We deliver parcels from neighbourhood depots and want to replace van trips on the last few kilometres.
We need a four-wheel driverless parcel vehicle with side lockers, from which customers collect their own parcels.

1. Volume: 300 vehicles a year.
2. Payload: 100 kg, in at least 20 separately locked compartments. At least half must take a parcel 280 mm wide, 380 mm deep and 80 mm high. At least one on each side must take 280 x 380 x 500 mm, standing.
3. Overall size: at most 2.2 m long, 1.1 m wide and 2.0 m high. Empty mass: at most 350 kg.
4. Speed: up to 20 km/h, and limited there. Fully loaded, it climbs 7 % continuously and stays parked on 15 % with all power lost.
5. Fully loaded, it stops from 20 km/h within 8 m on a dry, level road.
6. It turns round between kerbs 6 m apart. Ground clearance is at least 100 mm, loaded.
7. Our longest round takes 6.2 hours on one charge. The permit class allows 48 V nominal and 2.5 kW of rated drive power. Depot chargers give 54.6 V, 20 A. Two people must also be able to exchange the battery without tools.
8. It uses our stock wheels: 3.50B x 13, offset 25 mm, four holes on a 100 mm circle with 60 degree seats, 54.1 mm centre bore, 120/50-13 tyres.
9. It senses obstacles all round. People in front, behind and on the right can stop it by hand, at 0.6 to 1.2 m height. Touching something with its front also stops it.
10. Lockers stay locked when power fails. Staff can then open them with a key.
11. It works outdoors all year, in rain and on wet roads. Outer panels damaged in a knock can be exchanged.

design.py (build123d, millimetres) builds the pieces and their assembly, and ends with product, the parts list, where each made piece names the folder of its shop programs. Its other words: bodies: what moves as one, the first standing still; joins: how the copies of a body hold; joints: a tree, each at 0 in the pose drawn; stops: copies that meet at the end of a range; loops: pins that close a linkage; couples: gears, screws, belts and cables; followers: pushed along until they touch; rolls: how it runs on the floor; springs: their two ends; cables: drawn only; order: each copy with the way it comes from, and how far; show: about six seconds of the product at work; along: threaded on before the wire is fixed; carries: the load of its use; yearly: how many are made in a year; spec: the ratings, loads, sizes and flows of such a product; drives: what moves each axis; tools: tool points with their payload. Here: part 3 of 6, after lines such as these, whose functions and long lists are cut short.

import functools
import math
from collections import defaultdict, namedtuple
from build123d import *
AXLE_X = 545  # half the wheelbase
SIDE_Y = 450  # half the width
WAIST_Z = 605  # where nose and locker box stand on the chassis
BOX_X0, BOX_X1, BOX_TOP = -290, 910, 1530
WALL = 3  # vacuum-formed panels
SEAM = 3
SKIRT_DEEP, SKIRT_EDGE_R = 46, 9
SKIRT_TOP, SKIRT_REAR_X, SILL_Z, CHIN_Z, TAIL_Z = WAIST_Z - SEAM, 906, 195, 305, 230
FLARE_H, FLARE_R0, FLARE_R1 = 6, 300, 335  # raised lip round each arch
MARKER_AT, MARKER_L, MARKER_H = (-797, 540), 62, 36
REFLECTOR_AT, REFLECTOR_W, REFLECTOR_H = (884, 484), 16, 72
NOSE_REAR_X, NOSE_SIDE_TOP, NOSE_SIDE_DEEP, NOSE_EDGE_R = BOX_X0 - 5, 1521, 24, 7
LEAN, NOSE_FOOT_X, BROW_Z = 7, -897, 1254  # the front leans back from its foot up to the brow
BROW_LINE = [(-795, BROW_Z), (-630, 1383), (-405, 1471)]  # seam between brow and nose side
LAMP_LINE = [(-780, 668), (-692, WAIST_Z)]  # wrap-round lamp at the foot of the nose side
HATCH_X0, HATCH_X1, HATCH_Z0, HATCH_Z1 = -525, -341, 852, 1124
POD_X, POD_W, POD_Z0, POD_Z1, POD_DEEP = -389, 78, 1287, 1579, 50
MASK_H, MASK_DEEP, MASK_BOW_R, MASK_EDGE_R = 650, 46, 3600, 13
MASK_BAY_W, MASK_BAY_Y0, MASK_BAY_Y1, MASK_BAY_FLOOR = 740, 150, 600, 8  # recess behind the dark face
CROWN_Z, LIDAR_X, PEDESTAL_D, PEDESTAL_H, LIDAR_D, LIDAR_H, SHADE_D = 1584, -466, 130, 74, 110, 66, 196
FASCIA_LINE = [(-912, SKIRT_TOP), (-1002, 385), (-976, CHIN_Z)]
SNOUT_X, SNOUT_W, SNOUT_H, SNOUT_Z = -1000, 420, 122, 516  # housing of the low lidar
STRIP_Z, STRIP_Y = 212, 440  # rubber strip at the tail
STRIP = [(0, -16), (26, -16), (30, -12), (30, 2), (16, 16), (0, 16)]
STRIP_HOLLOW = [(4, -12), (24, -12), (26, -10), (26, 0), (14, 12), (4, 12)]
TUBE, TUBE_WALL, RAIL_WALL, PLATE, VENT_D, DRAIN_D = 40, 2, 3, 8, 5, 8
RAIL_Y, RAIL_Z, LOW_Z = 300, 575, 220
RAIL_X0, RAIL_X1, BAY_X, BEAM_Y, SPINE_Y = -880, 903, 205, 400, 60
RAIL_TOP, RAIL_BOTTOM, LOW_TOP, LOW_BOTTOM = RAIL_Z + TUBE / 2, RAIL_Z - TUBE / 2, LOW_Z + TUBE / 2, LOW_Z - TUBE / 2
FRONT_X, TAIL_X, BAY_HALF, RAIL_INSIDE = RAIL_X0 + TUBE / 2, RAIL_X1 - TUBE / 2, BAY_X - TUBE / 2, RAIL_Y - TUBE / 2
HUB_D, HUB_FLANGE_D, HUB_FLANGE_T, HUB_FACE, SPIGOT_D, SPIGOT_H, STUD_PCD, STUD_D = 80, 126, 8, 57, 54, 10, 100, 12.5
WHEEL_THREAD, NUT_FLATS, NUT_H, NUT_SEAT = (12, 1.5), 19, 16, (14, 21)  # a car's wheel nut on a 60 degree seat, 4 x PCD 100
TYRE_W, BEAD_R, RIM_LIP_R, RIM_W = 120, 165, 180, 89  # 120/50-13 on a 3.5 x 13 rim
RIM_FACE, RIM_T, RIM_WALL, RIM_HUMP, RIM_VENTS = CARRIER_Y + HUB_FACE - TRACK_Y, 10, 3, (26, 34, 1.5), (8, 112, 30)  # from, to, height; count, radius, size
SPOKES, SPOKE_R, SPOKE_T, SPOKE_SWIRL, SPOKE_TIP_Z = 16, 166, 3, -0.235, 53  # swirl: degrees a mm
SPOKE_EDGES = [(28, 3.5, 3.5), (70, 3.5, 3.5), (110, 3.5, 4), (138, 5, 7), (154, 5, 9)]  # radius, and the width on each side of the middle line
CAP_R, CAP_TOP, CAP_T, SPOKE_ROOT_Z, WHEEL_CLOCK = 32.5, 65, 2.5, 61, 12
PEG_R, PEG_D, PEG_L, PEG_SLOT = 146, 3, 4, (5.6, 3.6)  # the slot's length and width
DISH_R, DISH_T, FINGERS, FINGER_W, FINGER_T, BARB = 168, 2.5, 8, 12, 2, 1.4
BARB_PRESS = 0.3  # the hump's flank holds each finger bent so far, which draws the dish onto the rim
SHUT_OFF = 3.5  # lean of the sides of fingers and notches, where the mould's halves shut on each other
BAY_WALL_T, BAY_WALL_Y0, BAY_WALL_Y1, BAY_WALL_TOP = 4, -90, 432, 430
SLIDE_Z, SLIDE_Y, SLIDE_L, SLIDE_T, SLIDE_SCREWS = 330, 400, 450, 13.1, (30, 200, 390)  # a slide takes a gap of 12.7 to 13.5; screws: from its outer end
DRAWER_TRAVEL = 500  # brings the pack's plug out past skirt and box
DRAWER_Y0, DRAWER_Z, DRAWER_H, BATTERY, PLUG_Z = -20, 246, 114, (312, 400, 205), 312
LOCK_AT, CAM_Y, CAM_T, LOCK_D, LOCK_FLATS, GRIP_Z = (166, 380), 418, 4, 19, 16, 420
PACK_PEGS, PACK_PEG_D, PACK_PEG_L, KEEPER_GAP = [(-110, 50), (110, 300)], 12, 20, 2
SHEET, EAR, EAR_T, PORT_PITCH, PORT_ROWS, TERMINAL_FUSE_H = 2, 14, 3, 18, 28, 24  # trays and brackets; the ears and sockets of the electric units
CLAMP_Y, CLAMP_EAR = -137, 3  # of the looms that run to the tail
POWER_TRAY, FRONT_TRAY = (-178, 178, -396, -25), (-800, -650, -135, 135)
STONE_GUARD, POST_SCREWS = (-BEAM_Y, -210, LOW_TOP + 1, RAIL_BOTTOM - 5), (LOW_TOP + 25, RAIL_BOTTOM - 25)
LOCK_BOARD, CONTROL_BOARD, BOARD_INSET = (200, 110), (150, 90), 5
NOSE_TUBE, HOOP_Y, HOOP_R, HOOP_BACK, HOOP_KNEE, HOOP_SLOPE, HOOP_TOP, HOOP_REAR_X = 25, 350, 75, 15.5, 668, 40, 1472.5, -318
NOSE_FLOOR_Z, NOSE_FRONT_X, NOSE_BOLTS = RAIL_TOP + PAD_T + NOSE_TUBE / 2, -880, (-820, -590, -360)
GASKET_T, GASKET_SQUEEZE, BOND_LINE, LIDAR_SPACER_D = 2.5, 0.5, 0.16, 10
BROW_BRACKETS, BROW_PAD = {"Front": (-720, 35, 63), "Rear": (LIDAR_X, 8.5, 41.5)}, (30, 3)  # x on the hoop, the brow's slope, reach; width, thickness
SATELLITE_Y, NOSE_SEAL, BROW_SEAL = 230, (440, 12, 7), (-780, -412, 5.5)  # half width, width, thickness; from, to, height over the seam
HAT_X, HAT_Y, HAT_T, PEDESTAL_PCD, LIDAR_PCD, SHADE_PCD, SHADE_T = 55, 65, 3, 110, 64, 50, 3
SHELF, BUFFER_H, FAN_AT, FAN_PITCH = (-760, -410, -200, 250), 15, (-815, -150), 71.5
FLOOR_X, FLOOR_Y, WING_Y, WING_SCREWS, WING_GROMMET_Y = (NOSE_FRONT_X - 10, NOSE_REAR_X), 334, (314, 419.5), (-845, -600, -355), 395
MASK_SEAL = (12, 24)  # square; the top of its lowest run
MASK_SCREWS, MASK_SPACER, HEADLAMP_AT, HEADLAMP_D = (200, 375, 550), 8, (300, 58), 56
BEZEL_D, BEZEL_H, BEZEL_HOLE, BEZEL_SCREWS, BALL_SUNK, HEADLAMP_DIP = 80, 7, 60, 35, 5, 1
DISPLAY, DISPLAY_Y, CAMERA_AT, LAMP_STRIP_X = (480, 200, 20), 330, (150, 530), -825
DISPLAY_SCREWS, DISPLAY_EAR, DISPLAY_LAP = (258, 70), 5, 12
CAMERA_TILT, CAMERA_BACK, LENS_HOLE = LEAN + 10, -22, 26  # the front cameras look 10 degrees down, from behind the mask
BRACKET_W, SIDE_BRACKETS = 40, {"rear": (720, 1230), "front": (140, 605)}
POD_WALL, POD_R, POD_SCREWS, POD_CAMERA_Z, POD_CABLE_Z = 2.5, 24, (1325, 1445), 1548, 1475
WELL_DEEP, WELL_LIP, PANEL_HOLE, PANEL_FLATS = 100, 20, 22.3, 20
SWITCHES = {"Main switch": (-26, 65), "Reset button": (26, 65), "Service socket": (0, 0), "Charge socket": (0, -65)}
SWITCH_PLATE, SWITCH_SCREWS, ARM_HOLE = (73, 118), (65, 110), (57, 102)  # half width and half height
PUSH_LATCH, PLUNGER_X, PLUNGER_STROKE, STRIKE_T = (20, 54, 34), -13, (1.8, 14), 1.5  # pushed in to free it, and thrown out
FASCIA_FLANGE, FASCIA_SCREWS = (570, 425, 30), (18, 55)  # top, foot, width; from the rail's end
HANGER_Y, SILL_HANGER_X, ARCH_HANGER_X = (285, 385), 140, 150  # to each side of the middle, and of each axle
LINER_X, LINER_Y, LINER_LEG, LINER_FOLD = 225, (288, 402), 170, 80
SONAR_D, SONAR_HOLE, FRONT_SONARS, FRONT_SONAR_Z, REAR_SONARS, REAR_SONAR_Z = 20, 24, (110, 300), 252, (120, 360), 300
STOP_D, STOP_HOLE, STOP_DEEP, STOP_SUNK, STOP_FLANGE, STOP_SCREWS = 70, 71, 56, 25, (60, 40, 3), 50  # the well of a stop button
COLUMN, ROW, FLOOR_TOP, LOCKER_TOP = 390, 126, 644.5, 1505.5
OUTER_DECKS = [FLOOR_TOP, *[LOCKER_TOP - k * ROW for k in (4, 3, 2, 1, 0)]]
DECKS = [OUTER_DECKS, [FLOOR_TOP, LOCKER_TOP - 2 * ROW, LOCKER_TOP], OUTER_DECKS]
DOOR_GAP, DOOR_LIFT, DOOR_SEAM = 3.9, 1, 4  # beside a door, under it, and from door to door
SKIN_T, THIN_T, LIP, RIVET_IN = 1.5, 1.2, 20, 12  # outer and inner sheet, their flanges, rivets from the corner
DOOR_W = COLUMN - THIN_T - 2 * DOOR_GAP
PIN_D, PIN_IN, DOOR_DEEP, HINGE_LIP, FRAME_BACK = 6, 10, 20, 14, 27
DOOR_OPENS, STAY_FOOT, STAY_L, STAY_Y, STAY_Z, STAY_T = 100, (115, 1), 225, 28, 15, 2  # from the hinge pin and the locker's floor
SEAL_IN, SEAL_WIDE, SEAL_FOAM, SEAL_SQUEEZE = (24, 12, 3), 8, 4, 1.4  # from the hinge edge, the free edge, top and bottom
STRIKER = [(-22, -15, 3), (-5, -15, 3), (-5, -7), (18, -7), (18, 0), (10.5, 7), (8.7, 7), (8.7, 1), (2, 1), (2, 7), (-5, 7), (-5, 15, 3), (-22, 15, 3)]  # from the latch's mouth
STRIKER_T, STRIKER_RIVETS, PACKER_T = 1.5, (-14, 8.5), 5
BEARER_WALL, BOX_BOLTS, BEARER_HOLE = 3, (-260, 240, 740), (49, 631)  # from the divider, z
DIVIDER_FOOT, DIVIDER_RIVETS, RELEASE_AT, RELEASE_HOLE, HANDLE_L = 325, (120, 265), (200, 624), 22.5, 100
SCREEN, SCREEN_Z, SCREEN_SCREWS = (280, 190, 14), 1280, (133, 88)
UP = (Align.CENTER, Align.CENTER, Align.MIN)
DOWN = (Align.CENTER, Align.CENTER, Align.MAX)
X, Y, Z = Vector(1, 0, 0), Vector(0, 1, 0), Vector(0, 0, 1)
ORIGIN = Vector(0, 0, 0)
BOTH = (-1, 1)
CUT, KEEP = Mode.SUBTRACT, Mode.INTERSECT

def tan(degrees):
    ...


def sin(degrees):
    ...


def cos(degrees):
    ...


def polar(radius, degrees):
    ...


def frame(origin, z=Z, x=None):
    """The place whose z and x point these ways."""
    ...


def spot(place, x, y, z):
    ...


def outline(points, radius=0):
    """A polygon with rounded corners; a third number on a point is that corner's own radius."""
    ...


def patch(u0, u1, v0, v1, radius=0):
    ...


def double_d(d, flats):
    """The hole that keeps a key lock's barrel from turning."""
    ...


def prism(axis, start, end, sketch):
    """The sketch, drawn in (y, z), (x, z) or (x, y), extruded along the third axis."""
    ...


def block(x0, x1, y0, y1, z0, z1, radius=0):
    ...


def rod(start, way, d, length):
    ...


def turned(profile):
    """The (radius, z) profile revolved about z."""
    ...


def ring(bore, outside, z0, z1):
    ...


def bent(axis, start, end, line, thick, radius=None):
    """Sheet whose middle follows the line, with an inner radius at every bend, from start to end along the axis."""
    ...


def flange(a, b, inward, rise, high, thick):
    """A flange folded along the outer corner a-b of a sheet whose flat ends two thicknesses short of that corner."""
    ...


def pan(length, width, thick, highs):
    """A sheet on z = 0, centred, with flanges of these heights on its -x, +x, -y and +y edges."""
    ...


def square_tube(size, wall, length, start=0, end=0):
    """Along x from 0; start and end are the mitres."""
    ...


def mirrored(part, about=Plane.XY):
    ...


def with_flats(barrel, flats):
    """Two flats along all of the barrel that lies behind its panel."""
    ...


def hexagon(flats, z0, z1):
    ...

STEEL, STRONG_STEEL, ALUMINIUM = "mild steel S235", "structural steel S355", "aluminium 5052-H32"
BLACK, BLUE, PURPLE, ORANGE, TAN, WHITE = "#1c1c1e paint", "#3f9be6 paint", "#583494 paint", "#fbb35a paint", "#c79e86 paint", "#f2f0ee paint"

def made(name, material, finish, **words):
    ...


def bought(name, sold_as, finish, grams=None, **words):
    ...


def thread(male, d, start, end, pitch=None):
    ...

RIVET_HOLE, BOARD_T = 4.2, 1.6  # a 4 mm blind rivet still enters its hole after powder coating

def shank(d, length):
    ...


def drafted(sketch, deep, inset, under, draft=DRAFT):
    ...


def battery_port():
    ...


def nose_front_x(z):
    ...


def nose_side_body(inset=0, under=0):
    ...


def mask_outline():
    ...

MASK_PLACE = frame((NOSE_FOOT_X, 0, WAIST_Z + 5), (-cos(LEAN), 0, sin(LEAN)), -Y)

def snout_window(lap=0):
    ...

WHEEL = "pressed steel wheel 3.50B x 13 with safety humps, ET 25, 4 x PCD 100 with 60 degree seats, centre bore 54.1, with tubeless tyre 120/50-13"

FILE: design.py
def spoke_z(r):
    """The top of the cover's spokes, which lie in a shallow cone."""
    return SPOKE_ROOT_Z - (r - CAP_R + 2) * (SPOKE_ROOT_Z - SPOKE_TIP_Z) / (SPOKE_R - CAP_R + 2)


def swept_spoke():
    with BuildSketch(mode=Mode.PRIVATE) as spoke:
        with BuildLine():
            tip = polar(SPOKE_R, (SPOKE_R - CAP_R) * SPOKE_SWIRL - 1.5)
            edges = [[polar(r, (r - CAP_R) * SPOKE_SWIRL + s * math.degrees(w[s > 0] / r)) for r, *w in SPOKE_EDGES] for s in BOTH]
            Spline(*edges[0])
            Spline(*edges[1])
            Line(edges[0][0], edges[1][0])
            Polyline(edges[0][-1], tip, edges[1][-1])
        make_face()
        fillet(spoke.vertices().sort_by_distance((*tip, 0))[0], 3)
    return spoke.sketch


PEG_TURN, PEG_Z = (PEG_R - CAP_R) * SPOKE_SWIRL + 0.5, spoke_z(PEG_R) - SPOKE_T


@bought("Rim", WHEEL, "black paint", 4300, material="steel")
def make_rim():
    # The embossed seats of its nuts are drawn as one thick ring, and its valve is left off
    seat, lip, face, well, (start, end, high) = RIM_W / 2, RIM_W / 2 + RIM_WALL, RIM_FACE + RIM_T, BEAD_R - 14, RIM_HUMP
    barrel = [(well, 12), (BEAD_R, 20), (BEAD_R, start), (BEAD_R + high, start + high), (BEAD_R + high, end - high), (BEAD_R, end)]
    outside = [*barrel, (BEAD_R, seat), (RIM_LIP_R, seat), (RIM_LIP_R, lip)]
    inside = [(BEAD_R - RIM_WALL, lip, 2), *[(r - RIM_WALL, z + 2 * (z < start)) for r, z in barrel[::-1]]]
    with BuildPart() as rim:
        add(turned([*outside, *inside, *[(r, -z, *rest) for r, z, *rest in (outside + inside)[::-1]]]))
        add(turned([(SPIGOT_D / 2 + 0.05, RIM_FACE), (70, RIM_FACE), (84, 37), (well - 2, 6), (well - 2, 10), (84, 41), (66, face), (SPIGOT_D / 2 + 0.05, face)]))
        with PolarLocations(RIM_VENTS[1], RIM_VENTS[0]):
            Hole(RIM_VENTS[2] / 2)
        with Locations((0, 0, face)), PolarLocations(STUD_PCD / 2, 4, 45):
            CounterSinkHole(NUT_SEAT[0] / 2, NUT_SEAT[1] / 2, RIM_T + 1, 60)
    return rim.part


def spoke_layer():
    root, tip = CAP_R - 2, SPOKE_R + 30
    return turned([(root, spoke_z(root)), (root, spoke_z(root) - SPOKE_T), (tip, spoke_z(tip) - SPOKE_T), (tip, spoke_z(tip))])


FINGER_R, FINGER_TIP, BARB_Z = BEAD_R - RIM_WALL - 0.1, RIM_HUMP[0] + 2, RIM_HUMP[1] - BARB + BARB_PRESS
DISH_TOP = [(r, spoke_z(max(r, CAP_R - 2)) - SPOKE_T) for r in (0, CAP_R - 2, DISH_R)]


def finger_wedge():
    """A finger and the notch over its barb share their leaning sides."""
    return Pos(0, 0, FINGER_TIP) * drafted(patch(FINGER_R - 10, DISH_R + 5, -FINGER_W / 2, FINGER_W / 2), CAP_TOP - FINGER_TIP, 0, 0, -SHUT_OFF)


def barb_window():
    """A notch in the dish's edge: it lets the mould reach the barb's top, and a hook pull the dish off."""
    with BuildPart(mode=Mode.PRIVATE) as window:
        add(finger_wedge())
        split(bisect_by=Plane.XY.offset(BARB_Z))
        add(turned([(0, BARB_Z), (FINGER_R + BARB + 0.1, BARB_Z), (FINGER_R, BARB_Z + BARB + 0.1), (FINGER_R - 0.4, CAP_TOP), (0, CAP_TOP)]), mode=CUT)
    return window.part


@made("Wheel dish", "ASA", "#121214 plastic")
def make_wheel_dish():
    """It carries the spokes. Like any hub cap it snaps into the hollow of a stock rim's safety hump, and is pulled off by hand."""
    lip, crest = RIM_W / 2 + RIM_WALL, FINGER_R + BARB + 0.1
    with BuildPart(mode=Mode.PRIVATE) as finger:
        add(turned([(FINGER_R - FINGER_T + 0.3, FINGER_TIP), (FINGER_R - 0.3, FINGER_TIP), (crest, BARB_Z - 0.6), (crest, lip + 1), (FINGER_R - FINGER_T - 0.2, lip + 1)]))
        add(finger_wedge(), mode=KEEP)
    window = barb_window()
    with BuildPart() as dish:
        add(turned([*DISH_TOP, (DISH_R, lip), (SPOKE_R, lip), *[(r, z - DISH_T) for r, z in DISH_TOP[1::-1]]]))
        with PolarLocations(0, FINGERS):
            add(finger.part)
            add(window, mode=CUT)
        with BuildSketch(), PolarLocations(PEG_R, SPOKES, PEG_TURN):
            SlotOverall(*PEG_SLOT)  # radial: they centre the cover however the two mouldings shrink
        extrude(amount=CAP_TOP, mode=CUT)
    return dish.part


@made("Wheel cover", "ABS", "#d9dbde paint")
def make_wheel_cover():
    """Its spokes are located on the dish by a peg at each tip, and solvent-bonded to it for good."""
    inner, foot = CAP_R - 3, SPOKE_ROOT_Z - SPOKE_T
    with BuildPart() as cover:
        with BuildSketch(), PolarLocations(0, SPOKES):
            add(swept_spoke())
        extrude(amount=CAP_TOP)
        add(spoke_layer(), mode=KEEP)
        with Locations((0, 0, PEG_Z - PEG_L)), PolarLocations(PEG_R, SPOKES, PEG_TURN):
            Cone(PEG_D / 2 - 0.05, PEG_D / 2 + 0.04, PEG_L + 1, align=UP)
        add(turned([(0, CAP_TOP - CAP_T), (inner - 0.15, CAP_TOP - CAP_T), (inner, foot), (CAP_R - 2, foot), (CAP_R, spoke_z(CAP_R) - SPOKE_T), (CAP_R - 0.3, CAP_TOP, 3), (0, CAP_TOP)]))
    return cover.part


# ================================================================ fittings of the chassis
SKIRT_INSIDE = SIDE_Y - FLARE_H - WALL


@made("Skirt hanger", ALUMINIUM, BLACK)
def make_skirt_hanger():
    face, half = SKIRT_INSIDE - SHEET / 2, SHEET / 2
    return bent("x", -BRACKET_W / 2, BRACKET_W / 2, [(HANGER_Y[0], half), (HANGER_Y[1], half), (face, -12), (face, -40)], SHEET)


@made("Arch hanger", ALUMINIUM, BLACK)
def make_arch_hanger():
    face, half = SKIRT_INSIDE - SHEET / 2, SHEET / 2
    return bent("x", -BRACKET_W / 2, BRACKET_W / 2, [(LINER_Y[0], -half), (face, -half), (face, 34)], SHEET)


def fascia_bracket():
    """The left one: a plate on edge, screwed to the side of the rail, whose flange is bonded down the fascia's slope."""
    (x0, z0), (x1, z1), (top, foot, wide) = *FASCIA_LINE[:2], FASCIA_FLANGE
    slope, rear = math.degrees(math.atan((x0 - x1) / (z0 - z1))), RAIL_X0 + FASCIA_SCREWS[1] + 12
    a, b = (Vector(x0 - (z0 - z) * tan(slope) + WALL / cos(slope), 0, z) for z in (top, foot))
    inward = Vector(cos(slope), 0, -sin(slope))
    head, toe, heel = (tuple(p)[::2] for p in (a + inward * (2 * SHEET), b + inward * (2 * SHEET), b + inward * 25))
    with BuildPart(mode=Mode.PRIVATE) as bracket:
        add(prism("y", -SHEET, 0, outline([(*head, 0), (*toe, 0), heel, (rear, RAIL_BOTTOM + 3), (rear, RAIL_TOP - 5), (RAIL_X0 - 10, RAIL_TOP - 5), (*tuple(a + inward * 10)[::2], 0)], 6)))
        add(flange(a, b, inward, -Y, wide, SHEET))
    return bracket.part


@made("Fascia bracket", ALUMINIUM, BLACK)
def make_fascia_bracket():
    return fascia_bracket()


@made("Right fascia bracket", ALUMINIUM, BLACK)
def make_right_fascia_bracket():
    return mirrored(fascia_bracket(), Plane.XZ)


@made("Arch liner", ALUMINIUM, BLACK)
def make_arch_liner():
    foot, middle = (LINER_X + LINER_LEG * cos(LINER_FOLD), -LINER_LEG * sin(LINER_FOLD)), -SKIN_T / 2
    with BuildPart() as liner:
        add(bent("y", *LINER_Y, [(-foot[0], foot[1]), (-LINER_X, middle), (LINER_X, middle), foot], SKIN_T))
        for s in BOTH:  # clears the box's bolt
            x = s * (BOX_BOLTS[2] - AXLE_X)
            add(block(x - 13, x + 13, LINER_Y[0] - 20, RAIL_Y + 13, -SKIN_T, 0, 10), mode=CUT)
    return liner.part


def flat_plate(extent, thick, radius=6):
    with BuildPart(mode=Mode.PRIVATE) as plate:
        with BuildSketch():
            add(patch(*extent, radius))
        extrude(amount=thick)
    return plate.part


@made("Belly plate", ALUMINIUM, BLACK)
def make_belly_plate():
    return flat_plate((-BAY_X - 16, BAY_X + 16, 2 - RAIL_INSIDE, RAIL_INSIDE - 2), SKIN_T)


@made("Power tray", ALUMINIUM, "aluminium")
def make_power_tray():
    return flat_plate(POWER_TRAY, SHEET)


@made("Stone guard", ALUMINIUM, BLACK)
def make_stone_guard():
    """It stands between the left front tyre and the backup battery."""
    return flat_plate(STONE_GUARD, SHEET)


@made("Front tray", ALUMINIUM, "aluminium")
def make_front_tray():
    return flat_plate(FRONT_TRAY, SHEET)


@made("Sensor plate", ALUMINIUM, BLACK)
def make_sensor_plate():
    return flat_plate((SNOUT_X + 35, FRONT_X + 18, -55, 55), WALL)


@made("Rear panel", ALUMINIUM, BLUE)
def make_rear_panel():
    half = SIDE_Y - SKIRT_DEEP - SEAM
    return flat_plate((-half, half, TAIL_Z, SKIRT_TOP), SHEET)


@made("Rear strip", "rubber EPDM", "black rubber")
def make_rear_strip():
    with BuildPart() as strip:
        with BuildSketch(Plane.XZ):
            add(outline(STRIP))
            add(outline(STRIP_HOLLOW), mode=CUT)
        extrude(amount=STRIP_Y, both=True)
    return strip.part


@made("Sensor window", "acrylic", "#141619 plastic")
def make_sensor_window():
    return prism("z", 0, SHEET, snout_window(8))


# ================================================================ battery drawer
DRAWER_X, DRAWER_Y1 = BAY_HALF - BAY_WALL_T - SLIDE_T, SIDE_Y - FLARE_H - SHEET
SLIDE = "telescopic slide on balls, three members, 450 long, over-extension to 500, 60 kg a pair"
CAM_LOCK = "quarter-turn key lock with 22 mm steel cam, 4 thick, and nut, for a double-D hole 19 x 16, keyed alike"


@made("Battery drawer", STEEL, BLACK)
def make_battery_drawer():
    half = (DRAWER_Y1 - DRAWER_Y0) / 2
    with BuildPart() as drawer:
        add(pan(2 * DRAWER_X, 2 * half, SHEET, (DRAWER_H, DRAWER_H, 36, 60)))
        for s in BOTH:  # its sides run on to the cover, and are welded to it just under the locks
            add(block(s * (DRAWER_X - SHEET), s * DRAWER_X, half - 2 * SHEET, half, 4 * SHEET, DRAWER_H))
    return drawer.part


@made("Battery peg", STEEL, BLACK)
def make_battery_peg():
    return rod((0, 0, -SHEET), Z, PACK_PEG_D, PACK_PEG_L + SHEET)

@made("Battery cover", STEEL, BLUE)
def make_battery_cover():
    lock_hole = double_d(LOCK_D + 0.2, LOCK_FLATS + 0.2)
    with BuildPart() as cover:
        with BuildSketch():
            add(battery_port())
            offset(amount=-SEAM)
            with Locations((0, GRIP_Z)):
                SlotOverall(100, 26, mode=CUT)  # grip
            with Locations(*[(s * LOCK_AT[0], LOCK_AT[1]) for s in BOTH]):
                add(lock_hole, mode=CUT)
        extrude(amount=SHEET)
    return cover.part


def slide_member(back, front, high, channel=None, lane=0):
    """Along y; z runs from the wall to the drawer. Each member's peg runs in a slot of the one behind it."""
    peg = 20 - SLIDE_L / 2
    with BuildPart(mode=Mode.PRIVATE) as member:
        add(block(-high / 2, high / 2, -SLIDE_L / 2, SLIDE_L / 2, back, front))
        if channel:
            floor, wide, slot = channel
            add(block(-wide / 2, wide / 2, -SLIDE_L / 2, SLIDE_L / 2, floor, front), mode=CUT)
            add(block(slot - 2.1, slot + 2.1, peg - 5, peg + 5 + DRAWER_TRAVEL / 2, floor - 2, floor), mode=CUT)
        if lane:
            add(block(lane - 2, lane + 2, peg - 5, peg + 5, back - 1.8, back))
    return member.part


@bought("Outer slide", SLIDE, "zinc steel", 420)
def make_outer_slide():
    return slide_member(0, 11, 45, (4, 37.1, 9))


@bought("Middle slide", SLIDE, "zinc steel", 320)
def make_middle_slide():
    return slide_member(4.05, 11.5, 37, (7, 25.1, -9), 9)


@bought("Inner slide", SLIDE, "zinc steel", 280)
def make_inner_slide():
    return slide_member(7.05, SLIDE_T, 25, lane=-9)


@bought("Lock barrel", CAM_LOCK, "chrome", 30, threads=[thread(True, LOCK_D, (0, 0, -1), (0, 0, -20))])
def make_lock_barrel():
    return with_flats(turned([(6, -22), (LOCK_D / 2, -22), (LOCK_D / 2, 0), (11.5, 0), (10, 3), (6, 3)]), LOCK_FLATS)


@bought("Lock plug", CAM_LOCK, "chrome", 18)
def make_lock_plug():
    with BuildPart() as plug:
        add(rod((0, 0, 3), -Z, 11.9, DRAWER_Y1 + SHEET + 3 - CAM_Y - CAM_T / 2))
        add(block(-4, 4, -1, 1, -15, 3), mode=CUT)
    return plug.part


@bought("Lock cam", CAM_LOCK, "zinc steel", 10)
def make_lock_cam():
    return block(-9, 22, -9, 9, -CAM_T / 2, CAM_T / 2, 5)


@bought("Lock ring", CAM_LOCK, "zinc steel", 5, threads=[thread(False, LOCK_D, (0, 0, 0), (0, 0, 3))])
def make_lock_ring():
    with BuildPart() as nut:
        add(hexagon(23, 0, 3))
        Hole(LOCK_D / 2)
    return nut.part


@bought("Battery", "swappable lithium battery pack 48 V 130 Ah in a steel case, with protection board, thermistors, 100 A fuse and blind-mate plug with two poles and CAN", "dark grey paint", 38000)
def make_battery():
    width, length, high = BATTERY
    plug = PLUG_Z - DRAWER_Z - SHEET
    with BuildPart() as pack:
        add(block(-width / 2, width / 2, 0, length, 0, high, 10))
        fillet(pack.edges().group_by(Axis.Z)[-1], 5)
        for y in (60, length - 60):  # recessed handles
            add(block(-60, 60, y - 35, y + 35, high - 45, high, 8), mode=CUT)
            add(rod((-60, y, high - 7), X, 12, 120))
        add(prism("y", -40, 0, patch(-16, 16, plug - 10, plug + 10, 4)))
        for at in PACK_PEGS:
            add(Pos(*at) * turned([(0, 0), (PACK_PEG_D / 2 + 3, 0), (PACK_PEG_D / 2 + 0.25, 3), (PACK_PEG_D / 2 + 0.25, PACK_PEG_L + 2), (0, PACK_PEG_L + 2)]), mode=CUT)
    return pack.part


# ================================================================ electric units: a sealed case with an ear at each end and sockets on top
FUSED = ("battery plus", "battery minus", "charger", "contactor", "controller minus", "main relay", "converter", "backup plus",
         "backup minus", "steering", "brake", "parking", "board", "computer", "safety")
GUARDED = ("supply", "torque off", "service brake", "contactors", "spring brake", "board", "front", "side", "rear", "bumper", "pilot", "reset")
UNITS = {  # length, width, height, sockets
    "Traction controller": (180, 120, 55, 6), "Converter": (140, 70, 45, 2), "Backup battery": (150, 65, 95, 2), "Fuse box": (144, 64, 45, len(FUSED)),
    "Contactor": (62, 56, 70, 4), "Main relay": (100, 56, 55, 5), "Steering relay": (60, 36, 40, 3), "Battery socket": (60, 34, 95, 3),
    "Motor controller": (110, 60, 35, 6), "Safety controller": (110, 70, 40, len(GUARDED)), "Computer": (260, 170, 75, 14), "Router": (110, 80, 30, 3), "Inertial unit": (96, 44, 24, 3)}


def port_at(name, k):
    length, _, high, count = UNITS[name]
    row = min(count, length // PORT_PITCH)
    return (k % row - (row - 1) / 2) * PORT_PITCH, (k // row - (count > row) / 2) * PORT_ROWS, high + 8


def unit_case(name, fins=0):
    # Each lead's keyed, sealed plug is drawn as one with its socket
    length, width, high, count = UNITS[name]
    with BuildPart(mode=Mode.PRIVATE) as case:
        add(block(-length / 2 - EAR, length / 2 + EAR, -width / 2, width / 2, 0, EAR_T, 5))
        add(block(-length / 2, length / 2, -width / 2, width / 2, 0, high, 5))
        for k in range(fins):
            for s in BOTH:
                add(block(-length / 2, length / 2, s * (16 + 8 * k), s * (21 + 8 * k), high - 12, high), mode=CUT)
        with Locations(*[port_at(name, k) for k in range(count)]):
            Cylinder(7, 8, align=DOWN)
    return case.part


@bought("Traction controller", "motor controller 48 V, 80 A continuous, 200 A peak, with two-channel safe torque off, CAN, IP67", "aluminium", 1800)
def make_traction_controller():
    return unit_case("Traction controller", 5)


@bought("Converter", "DC-DC converter 48 V to 13.5 V, 50 A, IP67", "aluminium", 850)
def make_converter():
    return unit_case("Converter", 2)


@bought("Backup battery", "sealed lead battery 12 V 7 Ah in a case with ears", "dark grey plastic", 2300)
def make_backup_battery():
    return unit_case("Backup battery")


@bought("Terminal fuse", "battery terminal fuse 60 A, 58 V, in an insulated holder that screws into the M6 plus terminal", "#b3161b plastic", 60, threads=[thread(True, 6, (0, 0, 0), (0, 0, -8))])
def make_terminal_fuse():
    with BuildPart() as holder:
        add(hexagon(19, 0, TERMINAL_FUSE_H))
        add(turned([*shank(6, 8), (0, 0)]))
    return holder.part


@bought("Safety controller", "mobile safety controller 12 V, PL d, IP67: two-channel inputs with test pulses, latching, monitored reset and feedback, "
        "short-proof instant and off-delayed 4 A outputs", "#f2c200 plastic", 420)
def make_safety_controller():
    return unit_case("Safety controller")


@bought("Fuse box", "sealed fuse box with minus bar: 80 A, 20 A and 30 A with a diode at 48 V; 60 A, 2 x 40 A, 2 x 15 A, 10 A and 7.5 A at 12 V", "black plastic", 520)
def make_fuse_box():
    return unit_case("Fuse box")


@bought("Contactor", "DC contactor 48 V 100 A, 12 V coil, with precharge and mirror contact", "black plastic", 400)
def make_contactor():
    return unit_case("Contactor")


@bought("Main relay", "two-pole main relay, 48 V 30 A and 12 V 60 A, with fused 12 V coil, precharge and low-voltage cut-off, IP67", "black plastic", 380)
def make_main_relay():
    return unit_case("Main relay")


@bought("Steering relay", "sealed relay 12 V 70 A, 12 V coil", "black plastic", 90)
def make_steering_relay():
    return unit_case("Steering relay")


@bought("Battery socket", "blind-mate battery socket, two poles of 100 A and signal pins, floating 2 mm", "black plastic", 220)
def make_battery_socket():
    middle = PLUG_Z - LOW_TOP - SHEET
    with BuildPart() as socket:
        add(unit_case("Battery socket"))
        add(prism("y", 2, 17, patch(-16.1, 16.1, middle - 10.1, middle + 10.1, 4)), mode=CUT)
    return socket.part


@bought("Motor controller", "servo motor controller 12 V, 30 A continuous, 60 A peak, CAN and stop input, IP67", "aluminium", 330)
def make_motor_controller():
    return unit_case("Motor controller", 1)


@bought("Computer", "fanless driving computer 12 V 80 W with camera, Ethernet and CAN sockets, IP65", "blackened steel", 3600)
def make_computer():
    return unit_case("Computer", 8)


@bought("Router", "cellular router 12 V 8 W, IP65", "dark grey paint", 350)
def make_router():
    return unit_case("Router")


@bought("Inertial unit", "satellite and inertial positioning unit 12 V 3 W, for two antennas", "aluminium", 160)
def make_inertial_unit():
    return unit_case("Inertial unit")


def board_holes(size):
    """One at each corner, and two more in the middle of the long board."""
    corners = [(i * (size[0] / 2 - BOARD_INSET), k * (size[1] / 2 - BOARD_INSET)) for i in BOTH for k in BOTH]
    return corners + [(0, k * 20) for k in BOTH if size == LOCK_BOARD]


def bare_board(size):
    return flat_plate((-size[0] / 2, size[0] / 2, -size[1] / 2, size[1] / 2), BOARD_T, 3)


@made("Control board", "FR4", "green")
def make_control_board():
    return bare_board(CONTROL_BOARD)


@made("Lock board", "FR4", "green")
def make_lock_board():
    return bare_board(LOCK_BOARD)


# ================================================================ lamps, sensors and switches; all but the lidars look along +z from the face they sit on
@bought("Lidar", "32-beam spinning lidar, 360 degrees, 12 V 12 W, IP67", "black paint", 950)
def make_lidar():
    r = LIDAR_D / 2
    return turned([(0, 0), (r, 0), (r, 14), (r - 2, 15), (r - 2, 51), (r, 52), (r, LIDAR_H - 6, 3), (35, LIDAR_H - 6), (35, LIDAR_H), (0, LIDAR_H)])


@bought("Low lidar", "solid-state near-field lidar, 120 degrees, 12 V 8 W, IP67", "black paint", 550)
def make_low_lidar():
    with BuildPart() as sensor:
        add(block(-42, 42, -55, 55, 0, 65, 10))
        add(block(-42, -41, -42, 42, 15, 55), mode=CUT)
    return sensor.part


def camera(high):
    with BuildPart(mode=Mode.PRIVATE) as body:
        add(block(-15, 15, -15, 15, 0, 22, 3))
        add(turned([(0, 22), (8, 22), (8, high), (6, high), (5, high - 1), (0, high - 1)]))
    return body.part


@bought("Front camera", "automotive camera module, 60 degrees, coaxial link, 12 V 2 W", "black plastic", 45)
def make_front_camera():
    return camera(33)


@bought("Side camera", "automotive camera module, 190 degrees, coaxial link, 12 V 2 W, IP67", "black plastic", 50)
def make_side_camera():
    return camera(POD_DEEP - SHEET)


def flush_sensor(lens):
    r = SONAR_D / 2
    return turned([(0, -22), (r - 1, -22), (r, -20), (r, 0), (r + 2, 0), (r + 1, 1.5), (lens, 1.5), (lens - 1, 1), (0, 1)])


@bought("Rear camera", "flush reversing camera 20 mm, coaxial link, 12 V 2 W, IP67", "black plastic", 20)
def make_rear_camera():
    return flush_sensor(5)


@bought("Ultrasonic sensor", "ultrasonic distance sensor 20 mm, LIN, 12 V, IP67", "#4a4a4d plastic", 14)
def make_ultrasonic_sensor():
    return flush_sensor(8)


@bought("Bumper switch", "air-wave pressure switch for a hollow safety bumper, 2 NC, 12 V", "black plastic", 25)
def make_bumper_switch():
    r = SONAR_D / 2
    return turned([(0, -12), (r - 1, -12), (r, -10), (r, 0), (14, 0), (14, 18), (0, 18)])


@bought("Sensor sleeve", "EPDM holder for a 20 mm sensor in a 24 mm hole", "black rubber", 2, material="rubber EPDM")
def make_sensor_sleeve():
    bore, r = SONAR_D / 2 - 0.2, SONAR_HOLE / 2 + 0.2
    return turned([(bore, -9), (r - 0.7, -9), (r, -8), (r, 0), (r + 2, 0), (r + 2, 1), (bore, 1)])


HEADLAMP = "round LED headlamp 56 mm, dipped beam, in a lockable ball mount with gasket, 12 V 10 W, IP67"


@bought("Headlamp", HEADLAMP, "clear", 90)
def make_headlamp():
    with BuildPart() as lamp:
        Sphere(HEADLAMP_D / 2)
        add(rod((0, 0, -20), Z, 2 * HEADLAMP_D, 33), mode=KEEP)
    return lamp.part


@bought("Headlamp bezel", HEADLAMP, "black plastic", 30)
def make_headlamp_bezel():
    r = BEZEL_HOLE / 2 - 0.6
    with BuildPart() as bezel:
        add(turned([(0, -16), (r, -16), (r, 0), (BEZEL_D / 2, 0), (BEZEL_D / 2, BEZEL_H, 2), (0, BEZEL_H)]))
        with Locations((0, 0, -BALL_SUNK)):
            Sphere(HEADLAMP_D / 2 + 0.03, mode=CUT)
    return bezel.part


@bought("Lamp strip", "LED turn and running lamp module 100 x 20, 12 V 4 W, self-adhesive", "white plastic", 18)
def make_lamp_strip():
    return block(-50, 50, -10, 10, 0, 6, 4)


@bought("Side marker", "oval smoked LED side marker 62 x 36, 12 V 1 W, self-adhesive", "#17181a plastic", 14)
def make_side_marker():
    with BuildPart() as marker:
        with BuildSketch():
            SlotOverall(MARKER_L, MARKER_H)
        extrude(amount=6)
        fillet(marker.edges().group_by(Axis.Z)[-1], 4)
    return marker.part


@bought("Reflector", "smoked red side reflector 72 x 16, self-adhesive", "#35161c plastic", 5)
def make_reflector():
    return block(-REFLECTOR_W / 2, REFLECTOR_W / 2, -REFLECTOR_H / 2, REFLECTOR_H / 2, 0, 4, 5)


@bought("Tail lamp", "LED tail, brake and turn lamp 150 x 50, 12 V 5 W, IP67", "#b3161b plastic", 120)
def make_tail_lamp():
    with BuildPart() as lamp:
        add(block(-75, 75, -25, 25, 0, 18, 12))
        fillet(lamp.edges().group_by(Axis.Z)[-1], 6)
    return lamp.part


def screen(length, width, thick):
    with BuildPart(mode=Mode.PRIVATE) as panel:
        add(block(-length / 2, length / 2, -width / 2, width / 2, 0, thick, 8))
        add(block(14 - length / 2, length / 2 - 14, 14 - width / 2, width / 2 - 14, thick - 1, thick), mode=CUT)
    return panel.part


@bought("Face display", "LED matrix display 480 x 200 with ears for mounting behind a panel, 12 V 25 W", "black plastic", 1200)
def make_face_display():
    (x, y), seat = DISPLAY_SCREWS, DISPLAY[2] - MASK_SPACER
    with BuildPart() as display:
        add(screen(*DISPLAY))
        for s in BOTH:
            add(block(-x - 9, x + 9, s * y - 10, s * y + 10, seat - DISPLAY_EAR, seat, 4))
    return display.part


@bought("Touch screen", "10 inch outdoor touch screen with speaker and gasket, screwed on from the front, 12 V 12 W, IP65", "black plastic", 900)
def make_touch_screen():
    return screen(*SCREEN)


@bought("Antenna", "cellular strip antenna, self-adhesive", "black plastic", 20)
def make_antenna():
    return block(-11, 11, -45, 45, 0, 14, 4)


@bought("Satellite antenna", "active multi-band satellite antenna, 50 mm puck with ground plane, self-adhesive", "black plastic", 60)
def make_satellite_antenna():
    return turned([(0, 0), (25, 0), (24, 18, 6), (0, 18)])


PANEL_THREAD = [thread(True, 22, (0, 0, -1), (0, 0, -14))]


def key_hole(x, y, thick):
    return Pos(x, y) * prism("z", 0, thick, double_d(PANEL_HOLE, PANEL_FLATS + 0.2))


def panel_barrel(deep):
    return [(0, -deep), (9.5, -deep), (9.5, -15), (11, -14), (11, 0)]


STOP_STATION = "flush emergency stop station: latching 40 mm mushroom in a sunk well with gasket, two positive-opening NC contacts 24 V 2 A, plug, IP65"


@bought("Stop button", STOP_STATION, "#d0201a plastic", 45, threads=PANEL_THREAD)
def make_stop_button():
    return turned([*panel_barrel(27), (15, 0), (15, 10), (11, 10), (11, 17), (20, 17), (20, 28, 5), (0, 31)])


@bought("Stop well", STOP_STATION, "#f2c200 plastic", 90, threads=[thread(False, 22, (0, 0, -STOP_SUNK), (0, 0, -STOP_SUNK - 18))])
def make_stop_well():
    (x, y, thick), r = STOP_FLANGE, STOP_D / 2
    with BuildPart() as well:
        add(block(-x, x, -y, y, 0, thick, 20))
        add(turned([(0, -STOP_DEEP), (r, -STOP_DEEP, 8), (r, 0), (0, 0)]))
        add(turned([(0, 3 - STOP_DEEP), (11, 3 - STOP_DEEP), (11, -STOP_SUNK), (r - 4, -STOP_SUNK, 5), (r - 2, thick), (0, thick)]), mode=CUT)
    return well.part


@bought("Reset button", "flush push button for a 22.3 mm hole, one NO contact 24 V 2 A, IP65", "#1f5fc0 plastic", 30, threads=PANEL_THREAD)
def make_reset_button():
    return turned([*panel_barrel(30), (15, 0), (14, 8), (11, 8), (11, 7), (0, 7)])


@bought("Main switch", "key-operated main switch for a double-D hole 22.3 x 20.2, 12 V 10 A, IP65", "black plastic", 50, threads=PANEL_THREAD)
def make_main_switch():
    with BuildPart() as switch:
        add(with_flats(turned([*panel_barrel(40), (15, 0), (14, 10), (0, 10)]), PANEL_FLATS))
        add(block(-1.2, 1.2, -10, 10, 10, 32, 1))
    return switch.part


@bought("Service socket", "Ethernet service socket with cap, for a 22.3 mm hole, IP67", "black plastic", 30, threads=PANEL_THREAD)
def make_service_socket():
    return turned([*panel_barrel(26), (15, 0), (15, 3), (12, 3), (12, 18, 2), (0, 18)])


@bought("Charge socket", "charging socket 54.6 V 20 A with pilot contact and cap, for a 22.3 mm hole, IP67", "black plastic", 45, threads=PANEL_THREAD)
def make_charge_socket():
    return turned([*panel_barrel(30), (16, 0), (16, 3), (13.5, 3), (13.5, 24, 2), (0, 24)])


# Its key cylinder and the helical cam that draws the cables are not drawn
RELEASE_HANDLE = "key-locked lever handle, half a turn, whose cam draws three Bowden cables, for a double-D hole 22.3 x 20.2, IP65"


@bought("Release lock", RELEASE_HANDLE, "chrome", 70, threads=PANEL_THREAD)
def make_release_lock():
    return with_flats(turned([*panel_barrel(40), (14, 0), (12.5, 3), (5.05, 3), (5.05, -15.9), (7.05, -15.9), (7.05, -22.1), (0, -22.1)]), PANEL_FLATS)


@bought("Release handle", RELEASE_HANDLE, "chrome", 95)
def make_release_handle():
    with BuildPart() as handle:
        add(turned([(0, -22), (7, -22), (7, -16), (5, -16), (5, 3.1), (12, 3.1), (12, 14, 2), (0, 14)]))
        add(block(0, HANDLE_L, -8, 8, 8, 13, 4))
        add(block(-1, 1, -4, 4, 4, 14), mode=CUT)
    return handle.part


@bought("Panel nut", "hexagon nut M22 x 1.5 for panel devices, polyamide", "black plastic", 2, threads=[thread(False, 22, (0, 0, 0), (0, 0, 5))])
def make_panel_nut():
    with BuildPart() as nut:
        add(hexagon(27, 0, 5))
        Hole(11)
    return nut.part


@bought("Fan", "cooling fan 80 mm, 25 thick, 12 V 2 W, with guard and dust filter", "black plastic", 95)
def make_fan():
    with BuildPart() as fan:
        add(block(-40, 40, -40, 40, 0, 25, 5))
        add(ring(34, 76, 0, 25), mode=CUT)
        with Locations((0, 0, 23)), PolarLocations(27, 12):
            Box(24, 2, 2, align=UP)
    return fan.part


@bought("Outlet filter", "louvred outlet filter 80 mm with dust mat, IP54", "black plastic", 30)
def make_outlet_filter():
    with BuildPart() as grille:
        add(block(-40, 40, -40, 40, 0, 7, 5))
        with GridLocations(0, 8, 1, 8):
            Box(60, 6, 7, align=UP, mode=CUT)  # its mat is not drawn
    return grille.part


@bought("Shelf buffer", "anti-vibration bobbin, 18 across, 15 high, M4 inside at both ends", "black rubber", 8)
def make_shelf_buffer():
    return rod(ORIGIN, Z, 18, BUFFER_H)


@bought("Loom clamp", "flat cable clamp, 58 wide inside, nylon with a foam pad, for one M5 screw", "black plastic", 12)
def make_loom_clamp():
    with BuildPart() as clamp:
        add(block(-8, 8, -33, 33, -16, 0, 2))
        add(block(-8, 8, -50, 0, -CLAMP_EAR, 0, 2))
        add(block(-8, 8, -29, 29, -12.6, -7.4), mode=CUT)
    return clamp.part


@bought("Mask spacer", "bonding fastener: stainless steel collar 12 x 8 with M5 inside, on a 30 mm base", "stainless steel", 11, threads=[thread(False, 5, (0, 0, MASK_SPACER), (0, 0, 0))])
def make_mask_spacer():
    return turned([(2.5, 0), (15, 0), (15, 1.2), (6, 1.2), (6, MASK_SPACER), (2.5, MASK_SPACER)])


# ================================================================ nose
HOOP_FOOT, HOOP_BEND = (spot(MASK_PLACE, 0, y, -HOOP_BACK) for y in (-3, HOOP_KNEE))
HOOP = [(HOOP_FOOT.X, HOOP_FOOT.Z), (HOOP_BEND.X, HOOP_BEND.Z), (HOOP_BEND.X + (HOOP_TOP - HOOP_BEND.Z) / tan(HOOP_SLOPE), HOOP_TOP),
        (HOOP_REAR_X, HOOP_TOP), (HOOP_REAR_X, NOSE_FLOOR_Z - NOSE_TUBE / 2)]
NOSE_BAR_Y, HAT_Z = HOOP_Y - NOSE_TUBE / 2, HOOP_TOP + NOSE_TUBE / 2


@made("Nose hoop", STEEL, BLACK)
def make_nose_hoop():
    with BuildPart() as hoop:
        with BuildLine(Plane.XZ) as path:
            FilletPolyline(*HOOP, radius=HOOP_R)
        with BuildSketch(Plane.XY.offset(HOOP[-1][1])):
            with Locations((HOOP_REAR_X, 0)):
                RectangleRounded(NOSE_TUBE, NOSE_TUBE, TUBE_WALL + 1)
                RectangleRounded(NOSE_TUBE - 2 * TUBE_WALL, NOSE_TUBE - 2 * TUBE_WALL, 1, mode=CUT)
        sweep(path=path.wire())
    return hoop.part


@made("Floor bar", STEEL, BLACK)
def make_floor_bar():
    return square_tube(NOSE_TUBE, TUBE_WALL, 2 * NOSE_BAR_Y)


@made("Roof bar", STEEL, BLACK)
def make_roof_bar():
    return square_tube(NOSE_TUBE, TUBE_WALL, 2 * NOSE_BAR_Y)


@made("Nose runner", STEEL, BLACK)
def make_nose_runner():
    return square_tube(NOSE_TUBE, TUBE_WALL, HOOP_REAR_X - NOSE_FRONT_X - NOSE_TUBE)


@made("Lidar bridge", STEEL, BLACK)
def make_lidar_bridge():
    top = CROWN_Z - WALL - HAT_Z - HAT_T / 2
    return bent("y", -HAT_Y, HAT_Y, [(-HAT_X, 0), (-HAT_X, top), (HAT_X, top), (HAT_X, 0)], HAT_T)


@made("Lidar pedestal", "aluminium 6061-T6", BLACK)
def make_lidar_pedestal():
    r, room = PEDESTAL_D / 2, PEDESTAL_PCD / 2 - 11
    return turned([(room, 0), (r, 0), (r, PEDESTAL_H - 5), (r - 5, PEDESTAL_H), (12.5, PEDESTAL_H), (12.5, PEDESTAL_H - 10), (room, PEDESTAL_H - 10)])


@made("Lidar gasket", "rubber EPDM", "black rubber")
def make_lidar_gasket():
    return ring(PEDESTAL_PCD - 22, PEDESTAL_D, 0, GASKET_T)


@bought("Lidar spacer", "steel distance bush 6.4 x 10 x 5, zinc-plated", "zinc steel", 2)
def make_lidar_spacer():
    return ring(6.4, LIDAR_SPACER_D, 0, WALL + GASKET_T - GASKET_SQUEEZE)


def brow_bracket(end):
    """From its screw on the hoop's outer face up to the brow's shoulder."""
    middle, top = SHEET / 2, BROW_BRACKETS[end][2] - SHEET / 2
    return bent("z", -BRACKET_W / 2, BRACKET_W / 2, [(middle, -NOSE_TUBE / 2), (middle, top), (BRACKET_W, top)], SHEET)


@made("Front brow bracket", ALUMINIUM, BLACK)
def make_front_brow_bracket():
    return brow_bracket("Front")


@made("Rear brow bracket", ALUMINIUM, BLACK)
def make_rear_brow_bracket():
    return brow_bracket("Rear")


@bought("Brow pad", "double-sided acrylic foam bonding pad 40 x 30 x 3", "dark grey rubber", 2.5, material="foam")
def make_brow_pad():
    return block(BRACKET_W - BROW_PAD[0], BRACKET_W, 0, BROW_PAD[1], -BRACKET_W / 2, BRACKET_W / 2)


def brow_seal():
    """It lies on the left nose side, and the brow's edge presses into it."""
    x0, x1, high = BROW_SEAL
    with BuildPart(mode=Mode.PRIVATE) as seal:
        with BuildSketch(Plane.XY.offset(NOSE_SIDE_DEEP / 3)):
            with BuildLine():
                low, top = (ThreePointArc(*[(x, z + lift) for x, z in BROW_LINE]) for lift in (-2, high))
                for end in (0, 1):
                    Line(low @ end, top @ end)
            make_face()
            add(patch(x0, x1, BROW_Z, BOX_TOP), mode=KEEP)
        extrude(amount=2 * NOSE_SIDE_DEEP / 3, dir=Z)
        add(nose_side_body(), mode=CUT)
    return seal.part


FOAM_STRIP = "self-adhesive EPDM foam strip {} x {}, {} m"


@bought("Left brow seal", FOAM_STRIP.format(16, 6, 0.42), "black rubber", 5, material="foam")
def make_left_brow_seal():
    return brow_seal()


@bought("Right brow seal", FOAM_STRIP.format(16, 6, 0.42), "black rubber", 5, material="foam")
def make_right_brow_seal():
    return mirrored(brow_seal())


@bought("Nose seal", FOAM_STRIP.format(*NOSE_SEAL[1:], 3.6), "black rubber", 37, material="foam")
def make_nose_seal():
    half, wide, thick = NOSE_SEAL
    with BuildPart() as seal:
        with BuildSketch():
            add(patch(-half, half, WAIST_Z, BOX_TOP))
            add(patch(wide - half, half - wide, WAIST_Z, BOX_TOP - wide), mode=CUT)
            add(patch(-half, half, WING_Z - wide / 2, WING_Z + wide / 2))  # the floor's edge presses into this run
        extrude(amount=thick)
    return seal.part


@made("Camera bracket", ALUMINIUM, BLACK)
def make_camera_bracket():
    """The camera stands on z = 0; the tab is bonded behind the mask."""
    knee, ahead, up = Vector(24, -SHEET / 2), Vector(sin(CAMERA_TILT), cos(CAMERA_TILT)), Vector(cos(CAMERA_TILT), -sin(CAMERA_TILT))
    heel = knee + ahead * (MASK_BAY_FLOOR - WALL - SHEET / 2 - CAMERA_BACK - knee.dot(ahead))
    return bent("x", -17, 17, [(-17, knee.Y), *[(p.X, p.Y) for p in (knee, heel, heel + up * 25)]], SHEET)


@made("Lidar shade", ALUMINIUM, BLACK)
def make_lidar_shade():
    with BuildPart() as shade:
        Cylinder(SHADE_D / 2, SHADE_T, align=UP)
    return shade.part


@made("Nose floor", ALUMINIUM, "aluminium")
def make_nose_floor():
    with BuildPart() as floor:
        with BuildSketch():
            add(patch(*FLOOR_X, -FLOOR_Y, FLOOR_Y, 3))
            with Locations(*[(FAN_AT[0], s * FAN_AT[1]) for s in BOTH]):
                Circle(38, mode=CUT)  # the air's ways in and out, each through a filter
            with Locations(*[(x, s * RAIL_Y) for x in NOSE_BOLTS for s in BOTH]):
                Circle(9, mode=CUT)
        extrude(amount=SHEET)
    return floor.part


WING_Z, WING_FOOT = NOSE_FLOOR_Z + NOSE_TUBE / 2 + SHEET, SKIRT_TOP + 1.5


def floor_wing():
    """The right one. It closes the floor round the hoop's legs, out to the nose side."""
    top, side, half = WING_Z + SKIN_T / 2, WING_Y[1] - SKIN_T / 2, NOSE_TUBE / 2 + 1
    with BuildPart(mode=Mode.PRIVATE) as wing:
        add(bent("x", *FLOOR_X, [(WING_Y[0], top), (side, top), (side, WING_FOOT)], SKIN_T))
        for x0, x1 in ((FLOOR_X[0], HOOP_FOOT.X + (top - HOOP_FOOT.Z) * tan(LEAN) + half), (HOOP_REAR_X - half, HOOP_REAR_X + half)):
            add(block(x0, x1, WING_Y[0], HOOP_Y + half, WING_Z, WING_Z + SKIN_T), mode=CUT)
    return wing.part


@made("Right floor wing", ALUMINIUM, "aluminium")
def make_right_floor_wing():
    return floor_wing()


@made("Left floor wing", ALUMINIUM, "aluminium")
def make_left_floor_wing():
    return mirrored(floor_wing(), Plane.XZ)


@bought("Wing seal", FOAM_STRIP.format(*NOSE_SEAL[1:], 0.6), "black rubber", 6, material="foam")
def make_wing_seal():
    half, (_, wide, thick) = (FLOOR_X[1] - FLOOR_X[0]) / 2 - 1, NOSE_SEAL
    return block(-half, half, 0, thick, 0, wide)


@bought("Mask seal", FOAM_STRIP.format(MASK_SEAL[0], MASK_SEAL[0], 3), "black rubber", 45, material="foam")
def make_mask_seal():
    """Inside the mask's rim, and doubled along its foot. The nose sides, the lamp lenses and the floor press into it."""
    wide, foot = MASK_SEAL
    with BuildPart() as seal:
        add(drafted(mask_outline(), wide / 2 + WALL, WALL, wide / 2))
        add(block(WALL + wide - SIDE_Y, SIDE_Y - WALL - wide, foot, MASK_H, -wide, wide), mode=CUT)
        add(block(-SIDE_Y, SIDE_Y, MASK_H - wide, MASK_H, -wide, wide), mode=CUT)
    return seal.part


@made("Computer shelf", ALUMINIUM, "aluminium")
def make_computer_shelf():
    return flat_plate(SHELF, SHEET)


@made("Side bracket", ALUMINIUM, BLACK)
def make_side_bracket():
    face = SIDE_Y - WALL - SHEET / 2 - HOOP_Y
    return bent("z", -BRACKET_W / 2, BRACKET_W / 2, [(0, -11), (0, face), (-BRACKET_W, face)], SHEET)


@made("Lamp back", ALUMINIUM, WHITE)
def make_lamp_back():
    (x0, top), (x1, _) = LAMP_LINE
    back = [(nose_front_x(WAIST_Z) + SEAM, WAIST_Z), (x1 + 25, WAIST_Z), (x0 + 10, top + 14), (nose_front_x(top + 14) + SEAM, top + 14)]
    return prism("z", -SKIN_T / 2, SKIN_T / 2, outline(back, 4))


def pod_outline():
    half = POD_W / 2
    with BuildSketch(mode=Mode.PRIVATE) as sketch:
        with BuildLine():
            Polyline((half, POD_Z0 + half), (half, POD_Z1), (-half, POD_Z1), (-half, POD_Z0 + half))
            ThreePointArc((-half, POD_Z0 + half), (0, POD_Z0), (half, POD_Z0 + half))
        make_face()
    return sketch.sketch


def pod_body(inset=0):
    with BuildPart(mode=Mode.PRIVATE) as body:
        add(drafted(pod_outline(), POD_DEEP - SHEET, inset, 0, 1.5))
        fillet([e for e in body.edges().group_by(Axis.Z)[-1] if e.center().Y < POD_Z1 - 10], POD_R - inset)
        fillet([e for e in body.faces().sort_by(Axis.Y)[-1].edges() if e.center().Z > 1], 4 - inset)
    return body.part


@made("Pod cover", "PC-ABS", "#121214 plastic")
def make_pod_cover():
    with BuildPart() as cover:
        add(pod_body())
        add(pod_body(POD_WALL), mode=CUT)
        add(rod((0, POD_CAMERA_Z, 0), Z, 16.4, POD_DEEP), mode=CUT)  # for the lens
    return cover.part


@made("Pod plate", ALUMINIUM, BLACK)
def make_pod_plate():
    with BuildPart() as plate:
        add(prism("z", 0, SHEET, pod_outline()))
        fillet(plate.edges().filter_by(Axis.Z).group_by(Axis.Y)[-1], 4)
    return plate.part


HATCH_W, HATCH_H = HATCH_X1 - HATCH_X0, HATCH_Z1 - HATCH_Z0
WELL_W, WELL_H = HATCH_W + 2 * DOOR_GAP + 2 * SKIN_T, HATCH_H + DOOR_SEAM - SKIN_T + 2 * SKIN_T


@made("Hatch well", ALUMINIUM, BLACK)
def make_hatch_well():
    """Its two lips are bonded behind the nose side."""
    wall, x = WELL_DEEP - 2 * SKIN_T, WELL_W / 2 - 2 * SKIN_T
    with BuildPart() as well:
        add(pan(WELL_W, WELL_H, SKIN_T, (WELL_DEEP, WELL_DEEP, wall, wall)))
        for s in BOTH:
            y = s * (WELL_H / 2 - SKIN_T)
            add(flange((PIN_IN + 22 - x, y, WELL_DEEP), (x, y, WELL_DEEP), -Z, s * Y, WELL_LIP, SKIN_T))
            add(block(-x, PIN_IN + 19 - x, y, y + s * SKIN_T, wall - 1, WELL_DEEP))
        add(block(-ARM_HOLE[0], ARM_HOLE[0], -ARM_HOLE[1], ARM_HOLE[1], 0, SKIN_T, 20), mode=CUT)
    return well.part


@made("Switch plate", ALUMINIUM, BLACK)
def make_switch_plate():
    """It comes off to reach the plugs of its switch and sockets."""
    with BuildPart() as plate:
        add(flat_plate((-SWITCH_PLATE[0], SWITCH_PLATE[0], -SWITCH_PLATE[1], SWITCH_PLATE[1]), SKIN_T))
        add(key_hole(*SWITCHES["Main switch"], SKIN_T), mode=CUT)
    return plate.part


# The hatch needs no power: a push on it frees the plunger, which throws it open. Spring and catch are not drawn
HATCH_LATCH = "screw-on magnetic push latch 54 x 34, 14 mm travel, 20 N, with self-adhesive strike"
STRIKE_Y = THIN_T - FRAME_BACK


@bought("Push latch", HATCH_LATCH, "black plastic", 22, material="acetal (POM)")
def make_push_latch():
    (thick, deep, high), (push, throw) = PUSH_LATCH, PLUNGER_STROKE
    with BuildPart() as holder:
        add(prism("x", -thick, 0, patch(0, deep, -high / 2, high / 2, 3)))
        add(rod((PLUNGER_X, 0, 0), Y, 7.1, 10), mode=CUT)
        add(rod((PLUNGER_X, 20 - throw, 0), Y, 10.1, throw + 3 + push), mode=CUT)
    return holder.part


@bought("Push plunger", HATCH_LATCH, "black plastic", 4, material="acetal (POM)")
def make_push_plunger():
    with BuildPart() as plunger:
        add(rod((PLUNGER_X, STRIKE_Y + STRIKE_T, 0), Y, 7, 20 - STRIKE_Y))
        add(rod((PLUNGER_X, 20, 0), Y, 10, 3))
    return plunger.part


@bought("Push strike", "self-adhesive steel strike 13 x 1.5 for a magnetic latch", "zinc steel", 1.6)
def make_push_strike():
    return rod((PLUNGER_X, STRIKE_Y, 0), Y, 13, STRIKE_T)


# ================================================================ lockers, drawn for the left side
def door(width, high):
    """About its hinge pin, from its lower edge."""
    with BuildPart(mode=Mode.PRIVATE) as leaf:
        add(frame((width / 2 - PIN_IN, -PIN_IN, high / 2), Y) * pan(width, high, THIN_T, (HINGE_LIP, DOOR_DEEP, DOOR_DEEP, DOOR_DEEP)))
        Cylinder(4, high, align=UP, mode=CUT)
    return leaf.part


@made("Striker", "stainless steel 420", "stainless steel")
def make_striker():
    with BuildPart() as striker:
        with BuildSketch():
            add(outline(STRIKER))
        extrude(amount=STRIKER_T)
    return striker.part


@made("Striker packer", ALUMINIUM, "aluminium")
def make_striker_packer():
    (back, low, _), (_, top, _) = STRIKER[0], STRIKER[-1]
    return flat_plate((back, DOOR_DEEP - FRAME_BACK, low, top), PACKER_T, 3)


def stay_slider(opened):
    """How far from the hinge pin the stay's slider stands, with the door so far open."""
    foot = Vector(*STAY_FOOT).rotate(Axis.Z, -opened)
    return foot.X + math.sqrt(STAY_L**2 - (STAY_Y - foot.Y) ** 2)


# It stops an open door a third of the way out from the hinge, well before the door meets its neighbour.
DOOR_STAY = "sliding door stay, stainless steel arm 225 long, with foot and acetal track"
STAY_STROKE, STAY_EAR, STAY_BUFFER = stay_slider(0) - stay_slider(DOOR_OPENS), 9, (-10.5, -4.5)
STAY_ENDS = (STAY_BUFFER[0] - 2.5, STAY_STROKE + 8)
STAY_RIVETS = [end + s * STAY_EAR for s, end in zip(BOTH, STAY_ENDS)]  # a riveter's nose of 16 stands clear of the track


@bought("Stay foot", DOOR_STAY, "zinc steel", 16)
def make_stay_foot():
    skin = THIN_T - PIN_IN - STAY_FOOT[1]
    with BuildPart() as foot:
        add(block(-25, 25, skin, skin + 2, 0.1, 16))
        add(block(-7, 7, skin, 7, 0.1, 4))
        Hole(2.55)
    return foot.part


@bought("Stay arm", DOOR_STAY, "stainless steel", 46)
def make_stay_arm():
    with BuildPart() as arm:
        with BuildSketch():
            SlotCenterPoint((STAY_L / 2, 0), (STAY_L, 0), 12)
        extrude(amount=-STAY_T)
        add(turned([(0, 0), (2.5, 0), (2.5, 4.1), (4, 4.1), (4, 5.5), (0, 5.5)]))
        add(Pos(STAY_L, 0, -STAY_T) * turned([(0, 0), (3, 0), (3, -4.1), (4.5, -4.1), (4.5, -7), (0, -7)]))  # slider
    return arm.part


@bought("Stay track", DOOR_STAY, "dark grey plastic", 44, material="acetal (POM)")
def make_stay_track():
    """From the slider's place with the door open."""
    with BuildPart() as track:
        add(block(STAY_RIVETS[0] - 6, STAY_RIVETS[1] + 6, -8, 8, 0, STAY_T))
        add(block(*STAY_ENDS, -8, 8, 0, STAY_Z - 0.1))
        add(block(STAY_BUFFER[0], STAY_STROKE + 5, -3.05, 3.05, STAY_T + 2, STAY_Z), mode=CUT)
        add(block(STAY_BUFFER[1], STAY_STROKE + 5, -5, 5, STAY_T + 2, STAY_Z - 4), mode=CUT)
        add(rod((sum(STAY_BUFFER) / 2, 0, 0), Z, 4, STAY_Z), mode=CUT)
    return track.part

@bought("Stay buffer", "rubber end buffer 6 x 6 x 10 with a push-in stem, for a slide track", "black rubber", 0.5, material="rubber")
def make_stay_buffer():
    with BuildPart() as buffer:
        add(block(*STAY_BUFFER, -3, 3, STAY_T + 2, STAY_Z - 1))
        add(rod((sum(STAY_BUFFER) / 2, 0, 0.5), Z, 4.3, STAY_T + 2))
    return buffer.part


def door_seal(high, foam):
    """The stiff base inside a door, or the foam on it, which the face frame squeezes."""
    hinge, free, edge = SEAL_IN
    x0, x1, base = hinge - PIN_IN, DOOR_W - PIN_IN - free, FRAME_BACK - SKIN_T - THIN_T + SEAL_SQUEEZE - SEAL_FOAM
    with BuildPart(mode=Mode.PRIVATE) as seal:
        with BuildSketch(Plane.XZ.offset(PIN_IN - THIN_T - (base if foam else 0))):
            add(patch(x0, x1, edge, high - edge, 12))
            add(patch(x0 + SEAL_WIDE, x1 - SEAL_WIDE, edge + SEAL_WIDE, high - edge - SEAL_WIDE, 4), mode=CUT)
        extrude(amount=-SEAL_FOAM if foam else -base)
    return seal.part


DOOR_SIZES = {"Small": ROW - DOOR_SEAM, "Medium": 2 * ROW - DOOR_SEAM, "Large": OUTER_DECKS[1] - FLOOR_TOP - DOOR_SEAM, "Tall": DECKS[1][1] - FLOOR_TOP - DOOR_SEAM}
SEAL_STRIP = "self-adhesive door seal 8 x 26, soft EPDM foam (4 kPa) on a hollow PVC base, {} m"


@made("Small door", ALUMINIUM, TAN)
def make_small_door():
    return door(DOOR_W, DOOR_SIZES["Small"])


@made("Medium door", ALUMINIUM, TAN)
def make_medium_door():
    return door(DOOR_W, DOOR_SIZES["Medium"])
